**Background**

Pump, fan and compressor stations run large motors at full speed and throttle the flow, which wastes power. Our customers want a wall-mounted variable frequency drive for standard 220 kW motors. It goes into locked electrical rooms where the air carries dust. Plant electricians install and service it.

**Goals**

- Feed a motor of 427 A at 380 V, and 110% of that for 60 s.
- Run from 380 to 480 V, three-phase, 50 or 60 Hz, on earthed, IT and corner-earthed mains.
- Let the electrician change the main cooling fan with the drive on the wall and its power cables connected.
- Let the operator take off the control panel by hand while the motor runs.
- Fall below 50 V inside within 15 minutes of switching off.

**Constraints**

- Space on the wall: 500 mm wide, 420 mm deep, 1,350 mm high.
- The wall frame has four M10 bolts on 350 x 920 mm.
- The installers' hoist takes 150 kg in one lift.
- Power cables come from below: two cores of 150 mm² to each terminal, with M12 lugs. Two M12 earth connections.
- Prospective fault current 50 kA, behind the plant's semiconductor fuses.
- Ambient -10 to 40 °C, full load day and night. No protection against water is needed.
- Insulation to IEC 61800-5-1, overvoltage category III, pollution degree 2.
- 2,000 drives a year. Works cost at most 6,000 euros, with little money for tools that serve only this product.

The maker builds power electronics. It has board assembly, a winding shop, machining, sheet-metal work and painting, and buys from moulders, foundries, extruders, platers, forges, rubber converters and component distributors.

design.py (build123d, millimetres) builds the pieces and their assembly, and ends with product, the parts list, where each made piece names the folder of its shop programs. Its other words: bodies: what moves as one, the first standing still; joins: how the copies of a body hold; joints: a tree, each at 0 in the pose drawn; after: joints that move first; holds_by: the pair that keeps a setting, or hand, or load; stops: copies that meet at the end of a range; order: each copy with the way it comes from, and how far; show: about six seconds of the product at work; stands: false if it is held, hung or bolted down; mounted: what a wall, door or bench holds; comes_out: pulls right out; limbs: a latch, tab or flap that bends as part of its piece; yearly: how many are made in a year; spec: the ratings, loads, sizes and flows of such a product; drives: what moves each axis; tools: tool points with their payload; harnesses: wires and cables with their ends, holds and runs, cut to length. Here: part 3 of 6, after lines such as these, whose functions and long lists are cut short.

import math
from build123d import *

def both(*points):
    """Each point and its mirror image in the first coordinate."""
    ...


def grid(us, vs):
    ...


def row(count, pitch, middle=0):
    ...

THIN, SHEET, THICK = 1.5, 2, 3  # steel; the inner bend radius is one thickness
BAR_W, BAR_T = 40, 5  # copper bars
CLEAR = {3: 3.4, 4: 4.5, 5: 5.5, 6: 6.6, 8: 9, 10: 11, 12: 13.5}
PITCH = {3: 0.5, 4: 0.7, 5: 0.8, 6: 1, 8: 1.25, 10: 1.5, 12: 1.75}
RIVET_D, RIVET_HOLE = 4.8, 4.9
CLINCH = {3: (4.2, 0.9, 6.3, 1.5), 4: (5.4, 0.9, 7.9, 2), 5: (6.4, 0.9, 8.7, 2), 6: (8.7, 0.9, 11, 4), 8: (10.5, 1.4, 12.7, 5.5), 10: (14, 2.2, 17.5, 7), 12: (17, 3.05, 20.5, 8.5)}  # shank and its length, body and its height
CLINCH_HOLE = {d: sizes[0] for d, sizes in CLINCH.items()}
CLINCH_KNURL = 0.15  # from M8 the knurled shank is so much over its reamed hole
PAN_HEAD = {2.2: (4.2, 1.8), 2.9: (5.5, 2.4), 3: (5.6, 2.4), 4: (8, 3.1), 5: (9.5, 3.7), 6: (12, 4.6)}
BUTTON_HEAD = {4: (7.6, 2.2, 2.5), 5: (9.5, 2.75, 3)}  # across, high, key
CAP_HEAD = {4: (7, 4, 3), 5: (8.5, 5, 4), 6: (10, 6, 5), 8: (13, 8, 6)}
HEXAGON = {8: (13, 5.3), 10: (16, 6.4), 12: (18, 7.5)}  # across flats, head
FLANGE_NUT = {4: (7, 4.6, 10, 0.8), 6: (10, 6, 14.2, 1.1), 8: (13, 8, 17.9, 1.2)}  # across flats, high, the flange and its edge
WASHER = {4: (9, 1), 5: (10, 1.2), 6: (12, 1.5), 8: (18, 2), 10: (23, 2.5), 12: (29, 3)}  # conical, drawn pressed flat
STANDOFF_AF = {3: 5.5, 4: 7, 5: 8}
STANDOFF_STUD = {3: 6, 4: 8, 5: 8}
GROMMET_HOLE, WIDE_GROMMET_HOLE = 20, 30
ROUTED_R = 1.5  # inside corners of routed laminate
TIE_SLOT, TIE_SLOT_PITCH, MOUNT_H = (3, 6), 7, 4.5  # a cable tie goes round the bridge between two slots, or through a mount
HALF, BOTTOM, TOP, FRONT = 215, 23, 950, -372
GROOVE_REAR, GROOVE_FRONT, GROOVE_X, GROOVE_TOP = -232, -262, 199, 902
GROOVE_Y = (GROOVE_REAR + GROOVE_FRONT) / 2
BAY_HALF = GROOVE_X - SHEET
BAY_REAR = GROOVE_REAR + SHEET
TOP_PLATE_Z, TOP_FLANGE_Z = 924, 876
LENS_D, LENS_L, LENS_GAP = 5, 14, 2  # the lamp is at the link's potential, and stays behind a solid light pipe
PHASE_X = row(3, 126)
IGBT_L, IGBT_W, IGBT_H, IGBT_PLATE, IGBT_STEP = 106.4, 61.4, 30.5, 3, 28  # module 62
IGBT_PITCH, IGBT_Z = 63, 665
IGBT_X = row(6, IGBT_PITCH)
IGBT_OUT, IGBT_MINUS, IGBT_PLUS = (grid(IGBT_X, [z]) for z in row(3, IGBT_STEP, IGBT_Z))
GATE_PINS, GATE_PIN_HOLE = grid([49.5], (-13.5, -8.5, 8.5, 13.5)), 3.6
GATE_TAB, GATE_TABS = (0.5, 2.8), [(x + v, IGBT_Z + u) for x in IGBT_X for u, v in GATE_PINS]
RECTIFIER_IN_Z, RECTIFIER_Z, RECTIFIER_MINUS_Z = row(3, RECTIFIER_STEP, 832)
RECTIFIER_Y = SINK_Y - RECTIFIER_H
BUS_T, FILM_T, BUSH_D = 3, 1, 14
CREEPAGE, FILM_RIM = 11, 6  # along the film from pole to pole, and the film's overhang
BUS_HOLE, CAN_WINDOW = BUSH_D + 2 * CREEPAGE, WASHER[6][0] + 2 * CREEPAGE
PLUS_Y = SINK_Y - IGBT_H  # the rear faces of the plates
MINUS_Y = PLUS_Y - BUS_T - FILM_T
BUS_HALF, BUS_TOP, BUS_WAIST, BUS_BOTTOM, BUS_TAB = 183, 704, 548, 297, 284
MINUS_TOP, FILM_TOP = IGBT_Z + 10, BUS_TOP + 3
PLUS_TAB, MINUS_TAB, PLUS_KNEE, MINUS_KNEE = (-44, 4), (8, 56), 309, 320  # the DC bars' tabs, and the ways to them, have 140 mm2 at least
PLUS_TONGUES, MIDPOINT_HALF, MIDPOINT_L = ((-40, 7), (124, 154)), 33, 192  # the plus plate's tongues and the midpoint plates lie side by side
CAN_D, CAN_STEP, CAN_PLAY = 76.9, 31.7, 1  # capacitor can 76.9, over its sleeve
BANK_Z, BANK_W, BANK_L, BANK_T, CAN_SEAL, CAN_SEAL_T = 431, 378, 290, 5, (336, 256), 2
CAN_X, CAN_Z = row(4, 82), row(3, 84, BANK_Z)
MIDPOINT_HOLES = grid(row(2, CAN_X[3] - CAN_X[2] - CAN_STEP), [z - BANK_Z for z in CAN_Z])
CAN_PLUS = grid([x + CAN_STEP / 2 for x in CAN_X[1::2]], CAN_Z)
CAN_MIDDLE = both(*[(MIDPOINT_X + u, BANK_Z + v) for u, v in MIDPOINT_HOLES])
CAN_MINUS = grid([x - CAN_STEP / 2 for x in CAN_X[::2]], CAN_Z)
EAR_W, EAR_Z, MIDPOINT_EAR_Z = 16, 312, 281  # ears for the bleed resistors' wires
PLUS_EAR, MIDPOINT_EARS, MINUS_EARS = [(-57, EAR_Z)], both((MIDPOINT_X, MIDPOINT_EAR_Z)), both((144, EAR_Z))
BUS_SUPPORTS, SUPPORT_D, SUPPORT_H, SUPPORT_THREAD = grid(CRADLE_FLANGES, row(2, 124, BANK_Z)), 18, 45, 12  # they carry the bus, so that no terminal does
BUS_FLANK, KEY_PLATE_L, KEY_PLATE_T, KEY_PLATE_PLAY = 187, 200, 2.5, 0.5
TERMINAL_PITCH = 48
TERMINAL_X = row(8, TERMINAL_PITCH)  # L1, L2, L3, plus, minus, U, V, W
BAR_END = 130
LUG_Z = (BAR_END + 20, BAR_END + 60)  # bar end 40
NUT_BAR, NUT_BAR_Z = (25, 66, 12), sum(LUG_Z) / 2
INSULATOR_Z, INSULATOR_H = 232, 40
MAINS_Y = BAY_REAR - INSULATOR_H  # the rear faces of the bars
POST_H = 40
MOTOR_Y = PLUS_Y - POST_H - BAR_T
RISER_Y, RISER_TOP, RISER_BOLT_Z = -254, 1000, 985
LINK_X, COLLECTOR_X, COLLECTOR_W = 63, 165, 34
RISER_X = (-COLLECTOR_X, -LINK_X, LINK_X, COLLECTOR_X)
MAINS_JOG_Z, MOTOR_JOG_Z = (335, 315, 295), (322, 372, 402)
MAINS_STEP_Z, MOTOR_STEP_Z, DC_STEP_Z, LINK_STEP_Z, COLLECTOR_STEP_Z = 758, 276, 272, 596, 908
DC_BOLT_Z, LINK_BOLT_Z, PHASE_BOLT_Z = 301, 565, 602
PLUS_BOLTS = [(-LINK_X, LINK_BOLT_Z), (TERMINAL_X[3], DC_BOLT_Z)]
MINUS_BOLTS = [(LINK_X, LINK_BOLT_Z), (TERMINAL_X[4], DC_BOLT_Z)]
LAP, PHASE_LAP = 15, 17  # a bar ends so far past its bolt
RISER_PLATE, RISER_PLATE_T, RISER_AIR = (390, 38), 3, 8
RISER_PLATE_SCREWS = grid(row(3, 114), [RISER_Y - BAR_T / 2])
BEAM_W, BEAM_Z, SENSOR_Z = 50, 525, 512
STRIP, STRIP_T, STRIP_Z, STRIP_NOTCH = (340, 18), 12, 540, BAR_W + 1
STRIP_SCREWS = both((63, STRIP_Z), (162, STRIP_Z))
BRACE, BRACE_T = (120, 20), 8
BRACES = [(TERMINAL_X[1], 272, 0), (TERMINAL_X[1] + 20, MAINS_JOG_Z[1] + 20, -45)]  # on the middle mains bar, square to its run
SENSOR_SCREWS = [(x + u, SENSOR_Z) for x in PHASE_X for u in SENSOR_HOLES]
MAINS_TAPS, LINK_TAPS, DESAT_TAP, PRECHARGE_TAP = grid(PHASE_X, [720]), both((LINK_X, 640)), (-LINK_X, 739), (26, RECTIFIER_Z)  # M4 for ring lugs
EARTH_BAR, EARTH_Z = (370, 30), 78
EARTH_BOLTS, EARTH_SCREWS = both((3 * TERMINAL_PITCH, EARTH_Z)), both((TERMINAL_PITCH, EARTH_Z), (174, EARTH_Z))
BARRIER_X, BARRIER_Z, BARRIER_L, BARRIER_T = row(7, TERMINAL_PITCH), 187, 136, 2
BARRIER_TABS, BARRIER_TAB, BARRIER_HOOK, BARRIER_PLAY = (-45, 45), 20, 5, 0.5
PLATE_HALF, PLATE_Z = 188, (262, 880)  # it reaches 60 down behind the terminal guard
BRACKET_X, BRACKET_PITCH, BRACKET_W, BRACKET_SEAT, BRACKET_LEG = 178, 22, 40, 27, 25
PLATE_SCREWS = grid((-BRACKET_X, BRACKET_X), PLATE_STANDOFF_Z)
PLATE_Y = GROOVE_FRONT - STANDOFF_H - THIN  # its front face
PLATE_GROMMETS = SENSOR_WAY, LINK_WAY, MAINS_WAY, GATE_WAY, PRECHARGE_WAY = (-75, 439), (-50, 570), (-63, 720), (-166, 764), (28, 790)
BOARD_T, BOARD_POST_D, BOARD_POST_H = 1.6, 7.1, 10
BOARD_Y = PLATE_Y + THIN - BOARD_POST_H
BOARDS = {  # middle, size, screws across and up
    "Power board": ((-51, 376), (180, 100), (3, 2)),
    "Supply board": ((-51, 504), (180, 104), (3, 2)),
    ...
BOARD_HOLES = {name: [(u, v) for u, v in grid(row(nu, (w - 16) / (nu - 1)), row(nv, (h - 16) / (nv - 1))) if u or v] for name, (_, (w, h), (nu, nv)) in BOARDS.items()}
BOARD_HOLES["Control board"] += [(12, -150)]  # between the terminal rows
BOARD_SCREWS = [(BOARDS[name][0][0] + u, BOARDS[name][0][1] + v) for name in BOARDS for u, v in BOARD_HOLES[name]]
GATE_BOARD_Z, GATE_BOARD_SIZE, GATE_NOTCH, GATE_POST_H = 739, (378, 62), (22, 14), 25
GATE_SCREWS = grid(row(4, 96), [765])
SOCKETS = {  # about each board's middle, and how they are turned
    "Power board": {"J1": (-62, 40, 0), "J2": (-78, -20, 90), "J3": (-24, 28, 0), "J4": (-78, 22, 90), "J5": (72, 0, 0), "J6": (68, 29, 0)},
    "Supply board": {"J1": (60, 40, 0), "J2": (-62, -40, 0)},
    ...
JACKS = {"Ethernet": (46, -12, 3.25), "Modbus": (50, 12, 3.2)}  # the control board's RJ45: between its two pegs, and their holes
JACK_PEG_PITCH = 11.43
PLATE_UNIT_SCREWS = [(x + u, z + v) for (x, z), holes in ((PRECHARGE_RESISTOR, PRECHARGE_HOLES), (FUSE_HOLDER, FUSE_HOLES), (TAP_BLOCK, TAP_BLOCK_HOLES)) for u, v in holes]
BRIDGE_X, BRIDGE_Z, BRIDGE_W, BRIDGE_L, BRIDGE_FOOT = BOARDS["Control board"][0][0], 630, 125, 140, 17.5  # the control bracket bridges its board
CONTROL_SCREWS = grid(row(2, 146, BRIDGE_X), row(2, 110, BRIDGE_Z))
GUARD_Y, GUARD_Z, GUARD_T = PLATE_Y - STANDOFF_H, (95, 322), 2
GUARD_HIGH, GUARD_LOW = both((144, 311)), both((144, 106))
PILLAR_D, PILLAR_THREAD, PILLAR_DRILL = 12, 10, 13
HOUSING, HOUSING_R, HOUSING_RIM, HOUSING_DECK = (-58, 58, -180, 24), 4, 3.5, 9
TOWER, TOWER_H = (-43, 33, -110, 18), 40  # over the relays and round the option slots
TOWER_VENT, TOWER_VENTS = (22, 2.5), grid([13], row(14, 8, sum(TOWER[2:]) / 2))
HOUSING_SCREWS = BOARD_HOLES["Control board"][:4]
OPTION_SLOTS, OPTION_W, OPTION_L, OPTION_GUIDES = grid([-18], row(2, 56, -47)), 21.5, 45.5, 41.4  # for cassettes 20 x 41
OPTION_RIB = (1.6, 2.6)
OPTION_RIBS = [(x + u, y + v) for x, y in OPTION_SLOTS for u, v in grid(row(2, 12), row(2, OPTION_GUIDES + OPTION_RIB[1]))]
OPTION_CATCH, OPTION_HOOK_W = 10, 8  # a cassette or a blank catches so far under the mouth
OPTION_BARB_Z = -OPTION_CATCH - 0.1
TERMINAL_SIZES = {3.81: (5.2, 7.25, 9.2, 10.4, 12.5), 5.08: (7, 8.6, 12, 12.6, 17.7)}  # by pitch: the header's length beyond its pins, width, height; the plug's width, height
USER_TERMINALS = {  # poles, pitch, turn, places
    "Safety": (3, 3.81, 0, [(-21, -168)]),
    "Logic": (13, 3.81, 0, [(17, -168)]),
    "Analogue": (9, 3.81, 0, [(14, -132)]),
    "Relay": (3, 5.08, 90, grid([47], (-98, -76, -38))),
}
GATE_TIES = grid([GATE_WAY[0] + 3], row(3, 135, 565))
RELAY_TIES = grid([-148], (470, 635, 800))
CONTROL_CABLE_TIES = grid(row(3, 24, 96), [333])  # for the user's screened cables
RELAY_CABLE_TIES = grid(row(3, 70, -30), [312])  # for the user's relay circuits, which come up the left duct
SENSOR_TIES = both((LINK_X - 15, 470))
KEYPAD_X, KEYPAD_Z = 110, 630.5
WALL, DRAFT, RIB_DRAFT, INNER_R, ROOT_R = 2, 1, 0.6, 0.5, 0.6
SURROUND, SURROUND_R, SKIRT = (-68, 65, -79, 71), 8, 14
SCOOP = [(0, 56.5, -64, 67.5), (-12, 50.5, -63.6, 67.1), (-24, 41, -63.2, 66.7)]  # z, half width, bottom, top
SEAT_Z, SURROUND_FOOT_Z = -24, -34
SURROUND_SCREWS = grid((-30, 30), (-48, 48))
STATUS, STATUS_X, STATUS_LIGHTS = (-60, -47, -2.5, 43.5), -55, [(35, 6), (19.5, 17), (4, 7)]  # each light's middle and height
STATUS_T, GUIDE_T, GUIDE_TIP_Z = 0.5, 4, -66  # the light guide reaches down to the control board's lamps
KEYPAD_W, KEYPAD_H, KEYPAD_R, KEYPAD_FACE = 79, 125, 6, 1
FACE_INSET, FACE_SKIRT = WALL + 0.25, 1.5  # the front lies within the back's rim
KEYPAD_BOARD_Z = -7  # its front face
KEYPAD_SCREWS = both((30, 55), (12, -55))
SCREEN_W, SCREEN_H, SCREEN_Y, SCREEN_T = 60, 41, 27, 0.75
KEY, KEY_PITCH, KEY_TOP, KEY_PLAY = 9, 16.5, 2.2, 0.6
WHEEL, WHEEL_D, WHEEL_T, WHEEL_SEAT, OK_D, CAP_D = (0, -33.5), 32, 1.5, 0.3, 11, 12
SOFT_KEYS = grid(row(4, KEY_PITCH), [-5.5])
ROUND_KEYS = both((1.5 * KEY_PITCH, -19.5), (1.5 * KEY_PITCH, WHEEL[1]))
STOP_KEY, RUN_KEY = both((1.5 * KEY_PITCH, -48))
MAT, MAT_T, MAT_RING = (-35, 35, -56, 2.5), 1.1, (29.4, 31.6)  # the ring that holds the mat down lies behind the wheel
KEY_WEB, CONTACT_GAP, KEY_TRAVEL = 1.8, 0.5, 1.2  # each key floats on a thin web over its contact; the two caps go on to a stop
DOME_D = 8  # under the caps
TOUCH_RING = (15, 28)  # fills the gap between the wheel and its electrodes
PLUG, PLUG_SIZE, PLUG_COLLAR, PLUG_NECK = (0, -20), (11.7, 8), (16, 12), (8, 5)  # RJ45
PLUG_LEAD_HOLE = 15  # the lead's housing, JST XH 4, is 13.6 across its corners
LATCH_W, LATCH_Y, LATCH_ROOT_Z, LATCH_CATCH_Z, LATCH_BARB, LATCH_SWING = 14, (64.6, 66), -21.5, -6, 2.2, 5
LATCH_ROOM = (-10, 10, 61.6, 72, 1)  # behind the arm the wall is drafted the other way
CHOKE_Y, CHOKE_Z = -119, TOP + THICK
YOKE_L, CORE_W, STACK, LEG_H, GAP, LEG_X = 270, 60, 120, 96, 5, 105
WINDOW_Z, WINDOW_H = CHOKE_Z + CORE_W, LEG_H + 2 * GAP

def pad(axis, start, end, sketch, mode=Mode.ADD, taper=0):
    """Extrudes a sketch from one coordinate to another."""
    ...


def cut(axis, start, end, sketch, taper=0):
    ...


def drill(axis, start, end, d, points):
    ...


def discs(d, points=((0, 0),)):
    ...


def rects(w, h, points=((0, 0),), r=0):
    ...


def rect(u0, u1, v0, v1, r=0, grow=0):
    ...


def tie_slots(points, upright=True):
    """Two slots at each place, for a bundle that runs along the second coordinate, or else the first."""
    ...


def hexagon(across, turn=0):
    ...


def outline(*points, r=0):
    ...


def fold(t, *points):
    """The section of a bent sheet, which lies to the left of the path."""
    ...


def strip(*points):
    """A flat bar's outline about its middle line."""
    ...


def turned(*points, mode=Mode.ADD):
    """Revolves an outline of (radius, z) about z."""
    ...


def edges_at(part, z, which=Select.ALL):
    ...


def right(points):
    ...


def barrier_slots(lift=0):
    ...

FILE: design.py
def make_plus_plate():  # the long tongue goes on to the DC bar; the short one only feeds the right cans
    face, ((long_left, long_right), (short_left, short_right)), (outer, inner) = PLUS_Y - BUS_T, PLUS_TONGUES, PLUS_TAB
    ear, (low, high), tip = PLUS_EAR[0][0] - EAR_W / 2, row(2, EAR_W, EAR_Z), BANK_Z - MIDPOINT_L / 2
    nut_room = CLINCH[10][2] + 2 * CREEPAGE
    with BuildPart() as part:
        pad("Y", PLUS_Y, face, outline(
            (-BUS_HALF, BUS_TOP), (BUS_HALF, BUS_TOP), (BUS_HALF, BUS_WAIST), (short_right, BUS_WAIST), (short_right, tip), (short_left, tip), (short_left, BUS_WAIST),
            (long_right, BUS_WAIST), (long_right, high), (inner, PLUS_KNEE), (inner, BUS_TAB), (outer, BUS_TAB), (outer, low), (ear, low), (ear, high),
            (long_left - 8, high), (long_left, high + 8), (long_left, BUS_WAIST), (-BUS_HALF, BUS_WAIST), r=4))
        drill("Y", PLUS_Y, face, CLINCH_HOLE[4], PLUS_EAR)
        cut("Y", PLUS_Y, face, rects(BUS_HOLE, IGBT_STEP + BUS_HOLE, grid(IGBT_X, [IGBT_Z - IGBT_STEP / 2]), 12))
        drill("Y", PLUS_Y, face, CLEAR[6], IGBT_PLUS + CAN_PLUS)
        drill("Y", PLUS_Y, face, CLINCH_HOLE[10], PLUS_BOLTS)
        cut("Y", PLUS_Y, face, rects(nut_room, 2 * nut_room, [(LINK_X, LINK_BOLT_Z - nut_room / 2)], 18))
    return part.part


def link_foot(grow):
    """The room round the plus link bar's foot."""
    return rect(-LINK_X - BAR_W / 2, -LINK_X + BAR_W / 2, LINK_BOLT_Z - LAP, LINK_STEP_Z, grow=grow)


def make_minus_plate():  # it stays clear of the plus bar, and is open below the two lower left cans
    face, (inner, outer), low, arch = MINUS_Y - BUS_T, MINUS_TAB, EAR_Z - EAR_W / 2, CAN_Z[0] + CAN_WINDOW / 2
    singles = grid([x + CAN_STEP / 2 for x in CAN_X[::2]], CAN_Z)
    leg, flank = singles[0][0] - CAN_WINDOW / 2, [(BUS_HALF, MINUS_TOP), (BUS_HALF, BUS_WAIST - CREEPAGE), (BUS_FLANK, CAN_Z[-1])]
    with BuildPart() as part:
        pad("Y", MINUS_Y, face, outline(
            *flank, (BUS_FLANK, BUS_BOTTOM), (outer, BUS_BOTTOM), (outer, BUS_TAB), (inner, BUS_TAB), (inner, MINUS_KNEE), (-inner, MINUS_KNEE + 2 * inner),
            (-inner, arch), (leg, arch), (leg, low), (-BUS_FLANK, low), *[(-x, z) for x, z in flank[::-1]], r=4))
        drill("Y", MINUS_Y, face, CLINCH_HOLE[4], MINUS_EARS)
        cut("Y", MINUS_Y, face, link_foot(CREEPAGE + 1))
        drill("Y", MINUS_Y, face, CLEAR[6], IGBT_MINUS + CAN_MINUS + BUS_SUPPORTS)
        drill("Y", MINUS_Y, face, BUS_HOLE, IGBT_OUT)
        drill("Y", MINUS_Y, face, CAN_WINDOW, singles[1:])
        cut("Y", MINUS_Y, face, rects(CAN_STEP + CAN_WINDOW, CAN_WINDOW, grid(CAN_X[1::2], CAN_Z)[1:], 16.5))
        drill("Y", MINUS_Y, face, CLINCH_HOLE[10], MINUS_BOLTS)
    return part.part


def make_midpoint_plate():
    ear = MIDPOINT_EAR_Z - BANK_Z
    flank = [(MIDPOINT_HALF, MIDPOINT_L / 2), (MIDPOINT_HALF, -MIDPOINT_L / 2), (EAR_W / 2, -MIDPOINT_L / 2), (EAR_W / 2, ear - EAR_W / 2)]
    with BuildPart() as part:
        pad("Z", 0, BUS_T, outline(*flank, *[(-x, y) for x, y in flank[::-1]], r=4))
        drill("Z", 0, BUS_T, CLINCH_HOLE[4], [(0, ear)])
        drill("Z", 0, BUS_T, CLEAR[6], MIDPOINT_HOLES)
    return part.part


def make_bus_insulation():
    rear, half, bottom = PLUS_Y - BUS_T, BUS_HALF + FILM_RIM, BUS_BOTTOM + FILM_T - CREEPAGE
    inner, outer, end, knee = MINUS_TAB[0] - CREEPAGE, MINUS_TAB[1] + FILM_RIM, BUS_TAB - FILM_RIM, MINUS_KNEE - 2
    with BuildPart() as part:
        pad("Y", rear, MINUS_Y, outline((-half, FILM_TOP), (half, FILM_TOP), (half, bottom), (outer, bottom), (outer, end), (inner, end), (inner, knee), (-half, knee), r=3))
        cut("Y", rear, MINUS_Y, link_foot(1))
        drill("Y", rear, MINUS_Y, BUSH_D + 0.5, IGBT_OUT + IGBT_MINUS + IGBT_PLUS + CAN_PLUS + CAN_MIDDLE + CAN_MINUS + BUS_SUPPORTS)
        drill("Y", rear, MINUS_Y, CLINCH[10][2] + 1, MINUS_BOLTS)
        drill("Y", rear, MINUS_Y, CLINCH[4][2] + 1, right(MINUS_EARS))
    return part.part


def make_bus_bush():
    with BuildPart() as part:
        pad("Z", 0, BUS_T + FILM_T, discs(BUSH_D))
        cut("Z", 0, BUS_T + FILM_T, discs(CLEAR[6]))
    return part.part


def make_phase_post():
    with BuildPart() as part:
        pad("Z", 0, POST_H, discs(BUSH_D))
        cut("Z", 0, POST_H, discs(CLEAR[6]))
    return part.part


# ---- Bars and terminals
def bent_bar(x, *path):
    pad("X", x - BAR_W / 2, x + BAR_W / 2, fold(BAR_T, *path))


def bar_hole(y, d, *points):
    drill("Y", y, y - BAR_T, CLEAR[d], points)


def bar_thread(y, *points):
    drill("Y", y, y - BAR_T, 4, points)


def terminal_holes(x):
    bar_hole(MAINS_Y, 12, *grid([x], LUG_Z))
    bar_hole(MAINS_Y, 8, (x, INSULATOR_Z))
    bar_thread(MAINS_Y, (x, NUT_BAR_Z))


def make_mains_bar(phase):
    start, end, jog, step = TERMINAL_X[phase], PHASE_X[phase], MAINS_JOG_Z[phase], MAINS_STEP_Z
    with BuildPart() as part:
        pad("Y", MAINS_Y, MAINS_Y - BAR_T, strip((start, BAR_END), (start, jog), (end, jog + end - start), (end, step - 10)))
        bent_bar(end, (MAINS_Y, step - 10), (MAINS_Y, step), (RECTIFIER_Y, step), (RECTIFIER_Y, RECTIFIER_IN_Z + 14))
        terminal_holes(start)
        bar_hole(RECTIFIER_Y, 8, (end, RECTIFIER_IN_Z))
        bar_thread(MAINS_Y, MAINS_TAPS[phase])
        bar_hole(MAINS_Y, 6, *(Vector(x, z) + Vector(start - TERMINAL_X[1], 0).rotate(Axis.Z, turn) for x, z, turn in BRACES))
    return part.part


def make_bar_brace():  # ties the three mains bars together, so that a short circuit's forces between them cancel
    with BuildPart() as part:
        pad("Z", 0, BRACE_T, rects(*BRACE))
        drill("Z", 0, BRACE_T, 6, grid(row(3, TERMINAL_PITCH), [0]))
    return part.part


def make_motor_bar(phase):
    start, end, jog, step = TERMINAL_X[5 + phase], PHASE_X[phase], MOTOR_JOG_Z[phase], MOTOR_STEP_Z
    rise = start - end if start - end < 2 * BAR_W else 0  # a short jog runs at 45 degrees
    with BuildPart() as part:
        bent_bar(start, (MAINS_Y, BAR_END), (MAINS_Y, step), (MOTOR_Y, step), (MOTOR_Y, step + 15))
        pad("Y", MOTOR_Y, MOTOR_Y - BAR_T, strip((start, step + 15), (start, jog), (end, jog + rise), (end, PHASE_BOLT_Z + PHASE_LAP)))
        terminal_holes(start)
        bar_hole(MOTOR_Y, 10, (end, PHASE_BOLT_Z))
    return part.part


def make_phase_link():
    arm, half, bolt = IGBT_PITCH / 2 + 11, BAR_W / 2, PHASE_BOLT_Z - IGBT_Z + IGBT_STEP
    neck = half - arm - 11
    with BuildPart() as part:
        pad("Z", 0, BAR_T, outline((-arm, 11), (arm, 11), (arm, -11), (half, neck), (half, bolt - PHASE_LAP), (-half, bolt - PHASE_LAP), (-half, neck), (-arm, -11), r=3))
        drill("Z", 0, BAR_T, CLEAR[6], both((IGBT_PITCH / 2, 0)))
        drill("Z", 0, BAR_T, CLINCH_HOLE[10], [(0, bolt)])
    return part.part


def make_dc_bar(plus):
    x, foot = (TERMINAL_X[3], PLUS_Y - BUS_T) if plus else (TERMINAL_X[4], MINUS_Y - BUS_T)
    with BuildPart() as part:
        bent_bar(x, (MAINS_Y, BAR_END), (MAINS_Y, DC_STEP_Z), (foot, DC_STEP_Z), (foot, DC_BOLT_Z + LAP))
        terminal_holes(x)
        bar_hole(foot, 10, (x, DC_BOLT_Z))
    return part.part


def make_link_bar(plus):
    x, foot = (-LINK_X, PLUS_Y - BUS_T) if plus else (LINK_X, MINUS_Y - BUS_T)
    with BuildPart() as part:
        bent_bar(x, (foot, LINK_BOLT_Z - LAP), (foot, LINK_STEP_Z), (RISER_Y, LINK_STEP_Z), (RISER_Y, RISER_TOP))
        bar_hole(foot, 10, (x, LINK_BOLT_Z))
        bar_thread(RISER_Y, *([LINK_TAPS[0], DESAT_TAP] if plus else [LINK_TAPS[1]]))
        drill("Y", RISER_Y, RISER_Y - BAR_T, CLINCH_HOLE[10], [(x, RISER_BOLT_Z)])
    return part.part


def make_collector(plus):
    side, z = (-1, RECTIFIER_Z) if plus else (1, RECTIFIER_MINUS_Z)
    tip, inner, outer = side * (PHASE_X[0] - 12), side * (COLLECTOR_X - BAR_W / 2), side * (COLLECTOR_X + BAR_W / 2)
    low, high, step = z - COLLECTOR_W / 2, z + COLLECTOR_W / 2, COLLECTOR_STEP_Z
    with BuildPart() as part:
        pad("Y", RECTIFIER_Y, RECTIFIER_Y - BAR_T, outline((tip, low), (tip, high), (inner, high), (inner, step - 10), (outer, step - 10), (outer, low), r=3))
        bent_bar(side * COLLECTOR_X, (RECTIFIER_Y, z), (RECTIFIER_Y, step), (RISER_Y, step), (RISER_Y, RISER_TOP))
        bar_hole(RECTIFIER_Y, 8, *grid(PHASE_X, [z]))
        if plus:
            bar_thread(RECTIFIER_Y, PRECHARGE_TAP)
        drill("Y", RISER_Y, RISER_Y - BAR_T, CLINCH_HOLE[10], [(side * COLLECTOR_X, RISER_BOLT_Z)])
    return part.part


def make_nut_bar():  # stays behind its terminal, so that two lugs go on back to back with one spanner
    wide, long, thick = NUT_BAR
    with BuildPart() as part:
        pad("Z", 0, thick, rects(wide, long))
        drill("Z", 0, thick, 12, [(0, z - NUT_BAR_Z) for z in LUG_Z])
        cut("Z", 0, thick, discs(CLEAR[4]))
    return part.part


def make_earth_bar():
    with BuildPart() as part:
        pad("Y", BAY_REAR, BAY_REAR - BAR_T, rects(*EARTH_BAR, [(0, EARTH_Z)]))
        drill("Y", BAY_REAR, BAY_REAR - BAR_T, CLINCH_HOLE[12], EARTH_BOLTS)
        bar_hole(BAY_REAR, 6, *EARTH_SCREWS)
    return part.part


def make_insulator():
    with BuildPart() as part:
        pad("Z", 0, INSULATOR_H, discs(32))
        with BuildSketch(Plane.XY.offset(12)):
            RegularPolygon(20, 8)
        extrude(amount=16)
        cut("Z", 0, 14, discs(8))
        cut("Z", INSULATOR_H, INSULATOR_H - 14, discs(8))
    return part.part


def make_bar_beam():
    with BuildPart() as part:
        pad("Y", GROOVE_FRONT, MAINS_Y, rects(2 * PLATE_HALF, BEAM_W, [(0, BEAM_Z)], 3))
        for x, z in SENSOR_TIES:
            pad("Y", GROOVE_FRONT, MAINS_Y, rect(x - 12, x + 12, z - 4, BEAM_Z, 3))
            fillet(edges_at(part, BEAM_Z - BEAM_W / 2, Select.LAST).filter_by(Axis.Y), 4)
            drill("Y", GROOVE_FRONT, MAINS_Y, 8, [(x, z + 8)])
        drill("Y", GROOVE_FRONT, MAINS_Y, CLEAR[5], both((BRACKET_X, BEAM_Z)))
        drill("Y", GROOVE_FRONT, MAINS_Y, CLEAR[4], SENSOR_SCREWS)
        drill("Y", GROOVE_FRONT, MAINS_Y, 4, STRIP_SCREWS)
    return part.part


def make_clamp_strip():  # a comb, which holds the mains bars apart in a short circuit
    with BuildPart() as part:
        pad("Y", MAINS_Y, MAINS_Y - STRIP_T, rects(*STRIP, [(0, STRIP_Z)]))
        cut("Y", MAINS_Y, MAINS_Y - BAR_T, rects(STRIP_NOTCH, STRIP[1], grid(PHASE_X, [STRIP_Z])))
        drill("Y", MAINS_Y, MAINS_Y - STRIP_T, CLEAR[4], STRIP_SCREWS)
    return part.part


def make_riser_plate():
    top, middle = TOP_PLATE_Z + RISER_PLATE_T, RISER_Y - BAR_T / 2
    with BuildPart() as part:
        pad("Z", TOP_PLATE_Z, top, rects(*RISER_PLATE, [(0, middle)], 3))
        cut("Z", TOP_PLATE_Z, top, rects(BAR_W + 2, 40 + BAR_T + 1, grid(RISER_X, [middle + 20]), ROUTED_R))  # a comb, pushed on from the front
        drill("Z", TOP_PLATE_Z, top, CLEAR[4], RISER_PLATE_SCREWS)
    return part.part


def make_barrier():  # it hooks into the terminal plate; the guard takes its front tabs, and keeps it from lifting
    depth, throat, (seat, top) = GUARD_Y - BAY_REAR, SHEET + 0.5, row(2, BARRIER_TAB, BARRIER_TABS[1])
    with BuildPart() as part:
        pad("X", -BARRIER_T / 2, BARRIER_T / 2, rect(depth, 0, -BARRIER_L / 2, BARRIER_L / 2, 3))
        pad("X", -BARRIER_T / 2, BARRIER_T / 2, rects(2 * GUARD_T - depth, BARRIER_TAB, grid([depth / 2], BARRIER_TABS), 1))
        pad("X", -BARRIER_T / 2, BARRIER_T / 2, outline((0, top), (0, seat), (throat, seat), (throat, seat - BARRIER_HOOK), (throat + BARRIER_HOOK, seat - BARRIER_HOOK), (throat + BARRIER_HOOK, top)))
        roots = [(y, z) for y, middle in grid((depth, 0), BARRIER_TABS) for z in row(2, BARRIER_TAB + 2 * ROUTED_R, middle) if (y, z) != (0, seat - ROUTED_R)]
        drill("X", -BARRIER_T / 2, BARRIER_T / 2, 2 * ROUTED_R, roots)
        cut("X", -BARRIER_T / 2, BARRIER_T / 2, rect(throat - 2 * ROUTED_R - 0.5, throat, seat - 2 * BARRIER_HOOK, seat + ROUTED_R, ROUTED_R))
    return part.part


def make_terminal_guard():  # its screws, like the control housing's, take 0.3 N m
    relief = 3  # a cross cut at each end of a slot clears its corners for the barrier's square tab
    ends = grid(BARRIER_X, [z for v in BARRIER_TABS for z in row(2, BARRIER_TAB + BARRIER_PLAY - relief, BARRIER_Z + v)])
    with BuildPart() as part:
        pad("Y", GUARD_Y, GUARD_Y - GUARD_T, rect(-PLATE_HALF, PLATE_HALF, *GUARD_Z, 5))
        cut("Y", GUARD_Y, GUARD_Y - GUARD_T, barrier_slots())
        cut("Y", GUARD_Y, GUARD_Y - GUARD_T, rects(BARRIER_T + relief, relief, ends, 1))
        drill("Y", GUARD_Y, GUARD_Y - GUARD_T, CLEAR[4], GUARD_HIGH + GUARD_LOW)
    return part.part


def make_guard_pillar():
    length = BAY_REAR - GUARD_Y
    with BuildPart() as part:
        pad("Z", 0, length, discs(PILLAR_D))
        for end, way in ((0, 1), (length, -1)):
            cut("Z", end, end + way * PILLAR_THREAD, discs(4))
            cut("Z", end, end + way * PILLAR_DRILL, discs(4 - PITCH[4]))
    return part.part


# ---- Boards and their plate
def make_plate_bracket():  # about the corner between its two seats
    with BuildPart() as part:
        pad("Z", *row(2, BRACKET_W), fold(SHEET, (-BRACKET_SEAT, 0), (0, 0), (0, BRACKET_LEG)))
        drill("X", -SHEET, 0, CLINCH_HOLE[5], grid([GROOVE_Y - GROOVE_FRONT], row(2, BRACKET_PITCH)))
        drill("Y", 0, SHEET, CLINCH_HOLE[5], [(BRACKET_X - BAY_HALF, 0)])
    return part.part


def make_board_plate():
    rear = PLATE_Y + THIN
    with BuildPart() as part:
        pad("Y", rear, PLATE_Y, rect(-PLATE_HALF, PLATE_HALF, *PLATE_Z, 3))
        drill("Y", rear, PLATE_Y, CLEAR[5], PLATE_SCREWS)
        drill("Y", rear, PLATE_Y, BOARD_POST_D, BOARD_SCREWS)
        drill("Y", rear, PLATE_Y, CLINCH_HOLE[4], CONTROL_SCREWS + PLATE_UNIT_SCREWS + GUARD_HIGH)
        drill("Y", rear, PLATE_Y, WIDE_GROMMET_HOLE, PLATE_GROMMETS)
        cut("Y", rear, PLATE_Y, tie_slots(GATE_TIES + RELAY_TIES + CONTROL_CABLE_TIES))
        cut("Y", rear, PLATE_Y, tie_slots(RELAY_CABLE_TIES, upright=False))
    return part.part


def make_board(name):
    with BuildPart() as part:
        pad("Z", 0, BOARD_T, rects(*BOARDS[name][1], r=2))
        drill("Z", 0, BOARD_T, 4.3, BOARD_HOLES[name])
        if name == "Control board":
            for u, v, d in JACKS.values():
                drill("Z", 0, BOARD_T, d, grid([u], row(2, JACK_PEG_PITCH, v)))
    return part.part


def make_gate_board():  # plugged onto the modules' gate tabs
    with BuildPart() as part:
        pad("Z", 0, BOARD_T, rects(*GATE_BOARD_SIZE, r=2))
        cut("Z", 0, BOARD_T, rects(*GATE_NOTCH, grid(row(7, IGBT_PITCH), [-GATE_BOARD_SIZE[1] / 2]), 2))  # lets a key reach the modules' screws
        drill("Z", 0, BOARD_T, 3.2, [(x, z - GATE_BOARD_Z) for x, z in GATE_SCREWS])
        drill("Z", 0, BOARD_T, GATE_PIN_HOLE, [(x, z - GATE_BOARD_Z) for x, z in GATE_TABS])
    return part.part


def make_charge_lamp():
    tip = BOARD_Y - BOARD_T - FRONT - LENS_L - LENS_GAP
    with BuildPart() as part:
        pad("Z", 0, tip, discs(5))
        fillet(part.edges().sort_by(Axis.Z)[-1], 2.4)
        pad("Z", 0, tip - 8.5, discs(6.5))
    return part.part

def make_control_bracket():
    rear, (left, other) = FRONT - SURROUND_FOOT_Z + THIN, row(2, BRIDGE_W, BRIDGE_X)
    with BuildPart() as part:
        pad("Z", *row(2, BRIDGE_L, BRIDGE_Z), fold(THIN, (other + BRIDGE_FOOT, PLATE_Y), (other, PLATE_Y), (other, rear), (left, rear), (left, PLATE_Y), (left - BRIDGE_FOOT, PLATE_Y)))
        drill("Y", PLATE_Y, PLATE_Y - THIN, CLEAR[4], CONTROL_SCREWS)
        drill("Y", rear, rear - THIN, CLEAR[3], on_keypad(SURROUND_SCREWS))
        drill("Y", rear, rear - THIN, PLUG_LEAD_HOLE, on_keypad([PLUG]))
        cut("Y", rear, rear - THIN, Pos(KEYPAD_X, KEYPAD_Z) * status_windows(1))
    return part.part


# ---- Control block
def on_control_board(points):
    x, z = BOARDS["Control board"][0]
    return [(x + u, z + v) for u, v in points]


def header_length(name):
    poles, pitch, _, _ = USER_TERMINALS[name]
    return (poles - 1) * pitch + TERMINAL_SIZES[pitch][0]


def make_terminal_header(name):
    _, wide, high, _, _ = TERMINAL_SIZES[USER_TERMINALS[name][1]]
    with BuildPart() as part:
        pad("Z", 0, high, rects(header_length(name), wide))
        cut("Z", 3, high, rects(header_length(name) - 1.8, wide - 1.8))
        cut("Z", 3, 6.1, rects(header_length(name) - 5, 1, [(0, wide / 2 - 0.9)]))  # the plug's nose latches here
    return part.part


def wire_entries(name):
    """The middles of a terminal plug's mouths, which look toward -y."""
    poles, pitch, _, _ = USER_TERMINALS[name]
    _, _, seat, wide, high = TERMINAL_SIZES[pitch]
    return [(x, -wide / 2, seat + 0.4 * high) for x in row(poles, pitch)]


def make_terminal_plug(name):
    poles, pitch, _, _ = USER_TERMINALS[name]
    _, nose, seat, wide, high = TERMINAL_SIZES[pitch]
    top, reach, screws = seat + high, header_length(name) / 2 - 3, grid(row(poles, pitch), [0])
    with BuildPart() as part:
        pad("Z", seat, top, rects(poles * pitch + 0.8, wide))
        chamfer(part.edges().filter_by(Axis.X).group_by(Axis.Z)[-1], 2)
        pad("Z", 3.2, seat, rects(header_length(name) - 1.9, nose - 1.9))
        pad("X", -reach, reach, outline((nose / 2 - 1, 4), (nose / 2 - 0.5, 5.5), (nose / 2 - 1, 6)))
        cut("Y", -wide / 2, 2, rects(0.7 * pitch, pitch, [(x, z) for x, _, z in wire_entries(name)]))
        drill("Z", top - 1.5, top, 0.75 * pitch, screws)
        cut("Z", top - 2.3, top, rects(0.5, 0.65 * pitch, screws))
    return part.part


def housing_form(wall):
    """The housing's outside, or the room so far within it."""
    deck, top = HOUSING_DECK - wall, TOWER_H - wall
    with BuildPart() as part:
        pad("Z", HOUSING_RIM, deck, rect(*HOUSING, HOUSING_R, grow=-wall), taper=DRAFT)
        fillet(edges_at(part, deck), WALL + 1 - wall)
        pad("Z", deck, top, rect(*TOWER, HOUSING_R, grow=-wall), taper=DRAFT)
        fillet(edges_at(part, deck, Select.LAST), 1 + wall)
        fillet(edges_at(part, top), WALL + 1 - wall)
    return part.part


def option_wells(wall):
    """The room in the option slots, or so far into their walls."""
    floor = HOUSING_DECK - wall
    with BuildPart() as part:
        pad("Z", TOWER_H, floor, rects(OPTION_W + 2 * wall, OPTION_L + 2 * wall, OPTION_SLOTS, 1.5 + wall), taper=DRAFT)
        if not wall:
            cut("Z", floor, TOWER_H - WALL, rects(*OPTION_RIB, OPTION_RIBS), taper=RIB_DRAFT)  # guide ribs
            roots = part.edges(Select.LAST).filter_by(lambda edge: edge.length > TOWER_H / 2 and min(abs(edge.center().Y - y) for _, y in OPTION_SLOTS) > OPTION_L / 2 - 0.5)
            fillet(roots, ROOT_R)
        fillet(edges_at(part, floor), INNER_R + wall)
    return part.part


def option_catches():
    with BuildPart() as part:
        pad("Z", HOUSING_RIM, TOWER_H - OPTION_CATCH, rects(5, OPTION_HOOK_W + 3, [(x + u, y) for x, y in OPTION_SLOTS for u in row(2, OPTION_W + 2)]), taper=DRAFT)
    return part.part


def make_control_housing():
    under, roof = HOUSING_DECK - WALL, TOWER_H - WALL
    (lane, ribbon, _), (_, feed, _) = (SOCKETS["Control board"][ref] for ref in ("J1", "J3"))
    with BuildPart() as part:
        add(housing_form(0))
        add(housing_form(WALL), mode=Mode.SUBTRACT)
        add(option_wells(WALL))
        fillet(edges_at(part, roof, Select.LAST), INNER_R)
        add(option_wells(0), mode=Mode.SUBTRACT)
        add(option_catches(), mode=Mode.SUBTRACT)
        pad("Z", under, 0, discs(7.5, HOUSING_SCREWS), taper=DRAFT)
        fillet(edges_at(part, under, Select.LAST), INNER_R)
        drill("Z", 0, HOUSING_DECK, CLEAR[4], HOUSING_SCREWS)
        cut("Z", under, HOUSING_DECK, rects(7, 17, OPTION_SLOTS, 0.5))
        cut("Z", under, HOUSING_DECK, rect(lane - 6, lane + 6, ribbon - 22, feed + 7, 1))
        for name, (_, pitch, turn, places) in USER_TERMINALS.items():
            window = (header_length(name) + 1.6, TERMINAL_SIZES[pitch][3] + 1.6)
            cut("Z", under, HOUSING_DECK, rects(*window[::-1 if turn else 1], places, 1))
        cut("Z", HOUSING_DECK, HOUSING_RIM, rect(TOWER[1] + 1.5, HOUSING[1] + 5, JACKS["Ethernet"][1] - 11, HOUSING[3] + 5, 1), taper=DRAFT)
        cut("Z", roof, TOWER_H, rects(*TOWER_VENT, TOWER_VENTS, 1))
    return part.part


def make_option_blank():  # lies on the guide ribs; prised up at its slot, it bows and draws its hooks in
    edge, barb = OPTION_W / 2 - 0.4, OPTION_BARB_Z
    hook = [(edge, -WALL), (edge + 0.1, barb), (edge + 0.8, barb), (edge + 0.75, barb - 0.5), (edge - 0.1, barb - 2.5), (edge - 1, barb - 2.5), (edge - 1.2, -WALL)]
    with BuildPart() as hooks:
        pad("X", -OPTION_HOOK_W, OPTION_HOOK_W, outline(*hook))
        pad("Z", -WALL, 2 * barb, rects(OPTION_HOOK_W, 2 * OPTION_W), Mode.INTERSECT, DRAFT)
        mirror(about=Plane.XZ)
    with BuildPart() as part:
        pad("Z", -WALL, 0, rects(OPTION_L - 0.8, 2 * edge, r=1.1), taper=DRAFT)
        add(hooks.part)
        fillet(edges_at(part, -WALL).filter_by(Axis.X).filter_by_position(Axis.Y, 1 - edge, edge - 1), INNER_R)
        cut("Z", -WALL, 0, rects(7, 2, r=0.8))
    return part.part


# ---- Keypad and surround
def on_keypad(points):
    return [(KEYPAD_X + u, KEYPAD_Z + v) for u, v in points]


def status_windows(play):
    with BuildSketch() as sketch:
        for y, high in STATUS_LIGHTS:
            add(rects(GUIDE_T + play, high + play, [(STATUS_X, y)], play))
    return sketch.sketch


def scoop(wall):
    """The finger recess round the keypad, or its wall's far side."""
    with BuildPart() as part:
        loft([(Plane.XY.offset(z - wall * (0.5 + 0.5 * z / SEAT_Z)) * rect(-half, half, low, high, 5, grow=wall)).face() for z, half, low, high in SCOOP])
        fillet(edges_at(part, SEAT_Z - wall), 1 + wall)
        if not wall:
            cut("Z", 0, SEAT_Z, rect(*STATUS, 1, grow=1), taper=-DRAFT)  # the status lights stand on a pad
    return part.part


def latch_window():  # the keypad's latch catches under its edge
    with BuildPart() as part:
        pad("Z", SEAT_Z - WALL, LATCH_CATCH_Z + 0.2, rects(LATCH_W + 2, 12, [(0, SURROUND[3])]), taper=DRAFT)
    return part.part


def make_surround():
    floor = SEAT_Z - WALL
    with BuildPart() as part:
        pad("Z", -SKIRT, 0, rect(*SURROUND, SURROUND_R), taper=DRAFT)
        fillet(part.edges().group_by(Axis.Z)[-1], 1)
        cut("Z", -SKIRT, -WALL, rect(*SURROUND, SURROUND_R, grow=-WALL), taper=DRAFT)
        add(scoop(WALL))
        fillet(edges_at(part, -WALL), INNER_R)
        add(scoop(0), mode=Mode.SUBTRACT)
        cut("Z", floor, -WALL, rect(*STATUS, 1.5, grow=-0.5), taper=DRAFT)
        cut("Z", -WALL, 0, status_windows(0.3))
        pad("Z", floor, SURROUND_FOOT_Z, discs(6.5, SURROUND_SCREWS), taper=DRAFT)
        fillet(edges_at(part, floor, Select.LAST), INNER_R)
        drill("Z", SURROUND_FOOT_Z, floor + 0.6, 2.4, SURROUND_SCREWS)
        cut("Z", floor, SEAT_Z, rects(PLUG_COLLAR[0] + 0.2, PLUG_COLLAR[1] + 0.2, [PLUG]))
        add(latch_window(), mode=Mode.SUBTRACT)
    return part.part


def make_status_plate():
    with BuildPart() as part:
        pad("Z", 0, STATUS_T, rect(*STATUS, 1, grow=0.5))
        cut("Z", 0, STATUS_T, status_windows(0.5))
    return part.part


def make_light_guide():  # lies flat: x up the surround, y out of it; only the pipes' ends show
    (top, _), _, (bottom, _) = STATUS_LIGHTS
    with BuildSketch() as comb:
        for x, high in STATUS_LIGHTS:
            flank = [(high / 2, STATUS_T), (high / 2, SURROUND_FOOT_Z - 4), (GUIDE_T / 2, GUIDE_TIP_Z)]
            add(outline(*[(x + u, v) for u, v in flank], *[(x - u, v) for u, v in flank[::-1]]))
        add(rect(bottom, top, -WALL - 3, -WALL - 0.1))  # two bars, shut in between surround and bracket
        add(rect(bottom, top + 9, SURROUND_FOOT_Z, SURROUND_FOOT_Z + 3))
        fillet(comb.vertices().filter_by_position(Axis.Y, SURROUND_FOOT_Z + 1, -WALL - 1), GUIDE_T / 3)
        for seat in (SURROUND_FOOT_Z, -WALL):
            fillet(comb.vertices().filter_by_position(Axis.Y, seat - 1, seat + 1), INNER_R)
    with BuildPart() as part:
        pad("Z", -GUIDE_T / 2, GUIDE_T / 2, comb.sketch, taper=DRAFT)
    return part.part


def make_keypad_plug():  # shut in between surround and bracket
    with BuildPart() as part:
        pad("Z", SURROUND_FOOT_Z, SEAT_Z - WALL, rects(22, 18, [PLUG], 1))
        pad("Z", SEAT_Z - WALL, SEAT_Z, rects(*PLUG_COLLAR, [PLUG]))
        pad("Z", SEAT_Z, SEAT_Z + 12.5, rects(*PLUG_SIZE, [PLUG]))
        pad("Z", SURROUND_FOOT_Z, SURROUND_FOOT_Z - PLUG_NECK[1], discs(PLUG_NECK[0], [PLUG]))
    return part.part


def make_keypad_jack():
    foot = KEYPAD_BOARD_Z - BOARD_T
    with BuildPart() as part:
        pad("Z", foot, foot - 13, rects(16, 16.5, [PLUG]))
        cut("Z", foot - 2.5, foot - 13, rects(PLUG_SIZE[0] + 0.2, PLUG_SIZE[1] + 0.2, [PLUG]))
    return part.part


def keypad_outline(inset=0):
    return rects(KEYPAD_W - 2 * inset, KEYPAD_H - 2 * inset, r=KEYPAD_R - inset)


def keys(play=0):
    with BuildSketch() as sketch:
        add(rects(KEY + play, KEY + play, SOFT_KEYS, 2))
        add(discs(KEY + play, ROUND_KEYS))
        add(discs(OK_D + play, [WHEEL]))
    return sketch.sketch


def make_keypad_front():
    under = KEYPAD_FACE - WALL
    with BuildPart() as part:
        pad("Z", KEYPAD_BOARD_Z, KEYPAD_FACE, keypad_outline(FACE_INSET), taper=DRAFT)
        fillet(edges_at(part, KEYPAD_FACE), INNER_R)
        cut("Z", KEYPAD_BOARD_Z, under, keypad_outline(FACE_INSET + FACE_SKIRT), taper=DRAFT)
        pad("Z", under, KEYPAD_BOARD_Z + MAT_T, discs(MAT_RING[1], [WHEEL]), taper=RIB_DRAFT)
        cut("Z", KEYPAD_BOARD_Z + MAT_T, under, discs(MAT_RING[0], [WHEEL]), taper=RIB_DRAFT)
        pad("Z", under, KEYPAD_BOARD_Z, discs(5, KEYPAD_SCREWS), taper=DRAFT)
        fillet(edges_at(part, under), INNER_R)
        drill("Z", KEYPAD_BOARD_Z, under + 0.5, 1.8, KEYPAD_SCREWS)
        cut("Z", under, KEYPAD_FACE, rects(SCREEN_W - 3, SCREEN_H - 3, [(0, SCREEN_Y)], 1))
        cut("Z", KEYPAD_FACE - SCREEN_T, KEYPAD_FACE, rects(SCREEN_W + 0.4, SCREEN_H + 0.4, [(0, SCREEN_Y)], 2.2))
        cut("Z", KEYPAD_FACE - WHEEL_SEAT, KEYPAD_FACE, discs(WHEEL_D + 0.4, [WHEEL]))
        cut("Z", under, KEYPAD_FACE, keys(KEY_PLAY))
        drill("Z", under, KEYPAD_FACE, CAP_D + 0.3, [STOP_KEY, RUN_KEY])
    return part.part


def toward_ends(shift):
    return [(x, y + math.copysign(shift, y)) for x, y in KEYPAD_SCREWS]


def make_keypad_back():
    floor, board = SEAT_Z + WALL, KEYPAD_BOARD_Z - BOARD_T
    inner, outer = LATCH_Y
    with BuildPart() as part:
        pad("Z", KEYPAD_FACE, SEAT_Z, keypad_outline(), taper=DRAFT)
        fillet(edges_at(part, SEAT_Z), 1.5)
        cut("Z", KEYPAD_FACE, floor, keypad_outline(WALL), taper=DRAFT)
        pad("Z", floor, board, rects(8, 11, toward_ends(1.4), 1), taper=DRAFT)  # the screws' wells join the end walls
        roots = part.edges(Select.LAST).filter_by_position(Axis.Z, floor + 1, board - 1).filter_by(lambda edge: abs(edge.center().Y) > KEYPAD_H / 2 - WALL - 0.5)
        fillet(roots.filter_by_position(Axis.X, *row(2, KEYPAD_W - 2 * KEYPAD_R)), ROOT_R)
        fillet(edges_at(part, floor), INNER_R)
        cut("Z", board - WALL, SEAT_Z, rects(5.3, 7.3, toward_ends(1), 1.2), taper=-DRAFT)
        fillet(edges_at(part, board - WALL), INNER_R)
        cut("Z", KEYPAD_FACE, floor, rect(*LATCH_ROOM), taper=DRAFT)
        pad("Z", SEAT_Z, floor, rect(-LATCH_W / 2, LATCH_W / 2, KEYPAD_H / 2 - WALL, outer + 0.2))  # the latch's root and arm
        pad("Z", floor, KEYPAD_FACE, rect(-LATCH_W / 2, LATCH_W / 2, inner - 0.2, outer + 0.2), taper=RIB_DRAFT)
        fillet(edges_at(part, floor).filter_by(Axis.X).filter_by_position(Axis.Y, inner - 0.5, inner), INNER_R)
        pad("X", -5, 5, outline((outer - 0.5, LATCH_CATCH_Z - 6), (outer + LATCH_BARB, LATCH_CATCH_Z - 0.6), (outer + LATCH_BARB, LATCH_CATCH_Z), (outer - 0.5, LATCH_CATCH_Z)))
        drill("Z", board - WALL, board, 2.5, KEYPAD_SCREWS)
        cut("Z", SEAT_Z, floor, rects(PLUG_SIZE[0] + 0.6, PLUG_SIZE[1] + 0.6, [PLUG]))
    return part.part


def make_keypad_board():
    with BuildPart() as part:
        pad("Z", 0, BOARD_T, keypad_outline(WALL + 1))
        drill("Z", 0, BOARD_T, 2.7, KEYPAD_SCREWS)
    return part.part


def make_key_mat():
    top, lines = KEYPAD_BOARD_Z + MAT_T, sorted({y for _, y in (*SOFT_KEYS, *ROUND_KEYS, STOP_KEY)})
    with BuildPart() as part:
        pad("Z", KEYPAD_BOARD_Z, top, rect(*MAT, 3))
        drill("Z", KEYPAD_BOARD_Z, top, 6, KEYPAD_SCREWS)
        pad("Z", top, KEY_TOP, keys(), taper=DRAFT)
        fillet(part.edges().group_by(Axis.Z)[-1], 0.6)
        pad("Z", top, KEYPAD_FACE, discs(DOME_D, [STOP_KEY, RUN_KEY]), taper=DRAFT)
        pad("Z", top, KEYPAD_FACE - WALL, discs(TOUCH_RING[1], [WHEEL]) - discs(TOUCH_RING[0], [WHEEL]), taper=DRAFT)
        for hollows in (keys(2 * KEY_WEB), discs(DOME_D + 2 * KEY_WEB, [STOP_KEY, RUN_KEY])):
            cut("Z", KEYPAD_BOARD_Z, KEYPAD_BOARD_Z + CONTACT_GAP, hollows)
        cut("Z", KEYPAD_BOARD_Z, KEYPAD_BOARD_Z + CONTACT_GAP / 2, rects(3 * KEY_PITCH, 1, grid([0], lines)))  # lets the air out from under a key
    return part.part


def make_key_cap():
    under, skirt = KEYPAD_FACE - WALL, KEYPAD_BOARD_Z + MAT_T + KEY_TRAVEL
    with BuildPart() as part:
        pad("Z", skirt, under, discs(CAP_D + 1.8), taper=DRAFT)
        pad("Z", under, KEY_TOP + 0.3, discs(CAP_D), taper=DRAFT)
        fillet(edges_at(part, under).sort_by(SortBy.RADIUS)[0], 0.4)
        fillet(part.edges().sort_by(Axis.Z)[-1], 0.8)
        cut("Z", skirt, KEYPAD_FACE, discs(DOME_D + 1), taper=DRAFT)
        fillet(edges_at(part, KEYPAD_FACE), INNER_R)
    return part.part


def make_touch_wheel():
    with BuildPart() as part:
        pad("Z", 0, WHEEL_T, discs(WHEEL_D))
        fillet(part.edges().sort_by(Axis.Z)[-1], 0.6)
        cut("Z", 0, WHEEL_T, discs(OK_D + 1))
        with Locations((0, 0, WHEEL_T + 8.65)):
            Torus(11, 9, mode=Mode.SUBTRACT)  # the finger's track
    return part.part


def make_display():
    with BuildPart() as part:
        pad("Z", 0, 5, rects(SCREEN_W + 6, SCREEN_H + 7, r=1))
    return part.part


def make_display_window():
    with BuildPart() as part:
        pad("Z", 0, SCREEN_T, rects(SCREEN_W, SCREEN_H, r=2))
    return part.part


# ---- Standard parts
def shank(d, length, point=False):
    tip, lead = (0.1 * d, 0.8 * d) if point else (d / 2 - min(0.12 * d, 0.6), min(0.12 * d, 0.6))
    turned((0, 0), (0, -length), (tip, -length), (d / 2, lead - length), (d / 2, 0))


def domed_head(across, high, rim, flat):
    with BuildSketch(Plane.XZ) as section:
        with BuildLine():
            Polyline((flat / 2, high), (0, high), (0, 0), (across / 2, 0), (across / 2, rim))
            RadiusArc((across / 2, rim), (flat / 2, high), -0.4 * across)
        make_face()
    revolve(section.sketch, Axis.Z)


def make_pan_screw(d, length, point=False):
    across, high = PAN_HEAD[d]
    with BuildPart() as part:
        domed_head(across, high, 0.45 * high, 0.5 * across)
        shank(d, length, point)
        cut("Z", high / 2, high, rects(0.45 * across, 0.1 * across))
        cut("Z", high / 2, high, rects(0.1 * across, 0.45 * across))
    return part.part


def make_button_screw(d, length):
    across, high, key = BUTTON_HEAD[d]
    with BuildPart() as part:
        domed_head(across, high, 0.15 * high, 0.42 * across)
        shank(d, length)
        cut("Z", 0.4 * high, high, hexagon(key))
    return part.part


def make_cap_screw(d, length):
    across, high, key = CAP_HEAD[d]
    with BuildPart() as part:
        pad("Z", 0, high, discs(across))
        shank(d, length)
        cut("Z", high / 2, high, hexagon(key))
    return part.part


def make_washer_screw(d, length):
    """A screw with a captive conical washer, which bears on z = 0: a socket head to M6, a hexagon from M8."""
    washer, thick = WASHER[d]
    with BuildPart() as part:
        pad("Z", 0, thick, discs(washer))
        shank(d, length - thick)
        if d <= 6:
            across, high, key = CAP_HEAD[d]
            pad("Z", thick, thick + high, discs(across))
            cut("Z", thick + high / 2, thick + high, hexagon(key))
        else:
            pad("Z", thick, thick + HEXAGON[d][1], hexagon(HEXAGON[d][0]))
    return part.part


def make_flange_nut(d):  # without the teeth under its flange
    across, high, flange, edge = FLANGE_NUT[d]
    with BuildPart() as part:
        turned((0, 0), (flange / 2, 0), (flange / 2, edge), (d / 2, 2 * edge), (0, 2 * edge))
        pad("Z", 0, high, hexagon(across))
        cut("Z", 0, high, discs(d))
    return part.part


def make_clinch_nut(d):
    hole, depth, body, high = CLINCH[d]
    neck = hole + CLINCH_KNURL * (d >= 8)
    with BuildPart() as part:
        turned((d / 2, -depth), (neck / 2, -depth), (neck / 2, 0), (body / 2, 0), (body / 2, high), (d / 2, high))
    return part.part


def make_clinch_stud(d, length):
    with BuildPart() as part:
        turned((0, 0), (d / 2, 0), (d / 2, length - 0.6), (d / 2 - 0.6, length), (0, length))
    return part.part


def make_board_post():
    with BuildPart() as part:
        pad("Z", 0, BOARD_POST_H, discs(BOARD_POST_D))
        cut("Z", 0, BOARD_POST_H, discs(4))
    return part.part


def make_standoff(d, length):
    with BuildPart() as part:
        pad("Z", 0, length, hexagon(STANDOFF_AF[d], turn=30))
        shank(d, STANDOFF_STUD[d])
        cut("Z", length - 2 * d, length, discs(d))
    return part.part


def make_rivet(grip):  # as set
    r = RIVET_D / 2
    with BuildPart() as part:
        turned((1.5, 2), (3.2, 1.6), (5, 0.7), (5, 0), (r, 0), (r, -grip), (3.3, -grip), (3.5, -grip - 2), (2.6, -grip - RIVET_D), (1.5, -grip - RIVET_D))
    return part.part


def make_grommet(hole, panel, blind=False):
    r = hole / 2
    with BuildPart() as part:
        turned((r - 2.5, 2), (r + 2.5, 2), (r + 2.5, 0), (r, 0), (r, -panel), (r + 1.2, -panel), (r - 0.5, -panel - 4), (r - 2.5, -panel - 4))
        if blind:
            pad("Z", 1, 2, discs(hole))
    return part.part


def make_tie_mount():  # the bundle lies along x
    with BuildPart() as part:
        pad("Z", 0, 1.6, rects(19, 19, r=1.5))
        pad("Z", 1.6, MOUNT_H, rects(9, 6, r=1))
        cut("Y", -3, 3, rect(-2.2, 2.2, 1.6, MOUNT_H - 1.2))
    return part.part


# ---- Where the copies stand
def ahead(y, points, turn=0):
    """Places on a face that looks forward: the piece's z points out of it, its y up."""
    return [Pos(x, y, z) * Rot(90, 0, turn) for x, z in points]


def behind(y, points):
    return [Pos(x, y, z) * Rot(-90, 0, 0) for x, z in points]


def above(z, points):
    return [Pos(x, y, z) for x, y in points]


def below(z, points):
    return [Pos(x, y, z) * Rot(180, 0, 0) for x, y in points]


def beside(x, points, way=1):
    """Places on both sides, left first: the piece's z points outward (way 1) or inward."""
    return [Pos(side * x, y, z) * Rot(0, 90 * side * way, 0) for side in (-1, 1) for y, z in points]


def control_block(z=0, points=((0, 0),), turn=0):
    return ahead(BOARD_Y - BOARD_T - z, on_control_board(points), turn)


def keypad(z=0, points=((0, 0),), flip=False):
    return (behind if flip else ahead)(FRONT - z, on_keypad(points))


DATUM = Location()
LEGS = both((LEG_X, CHOKE_Y))
YOKE_Z = (CHOKE_Z, WINDOW_Z + WINDOW_H)
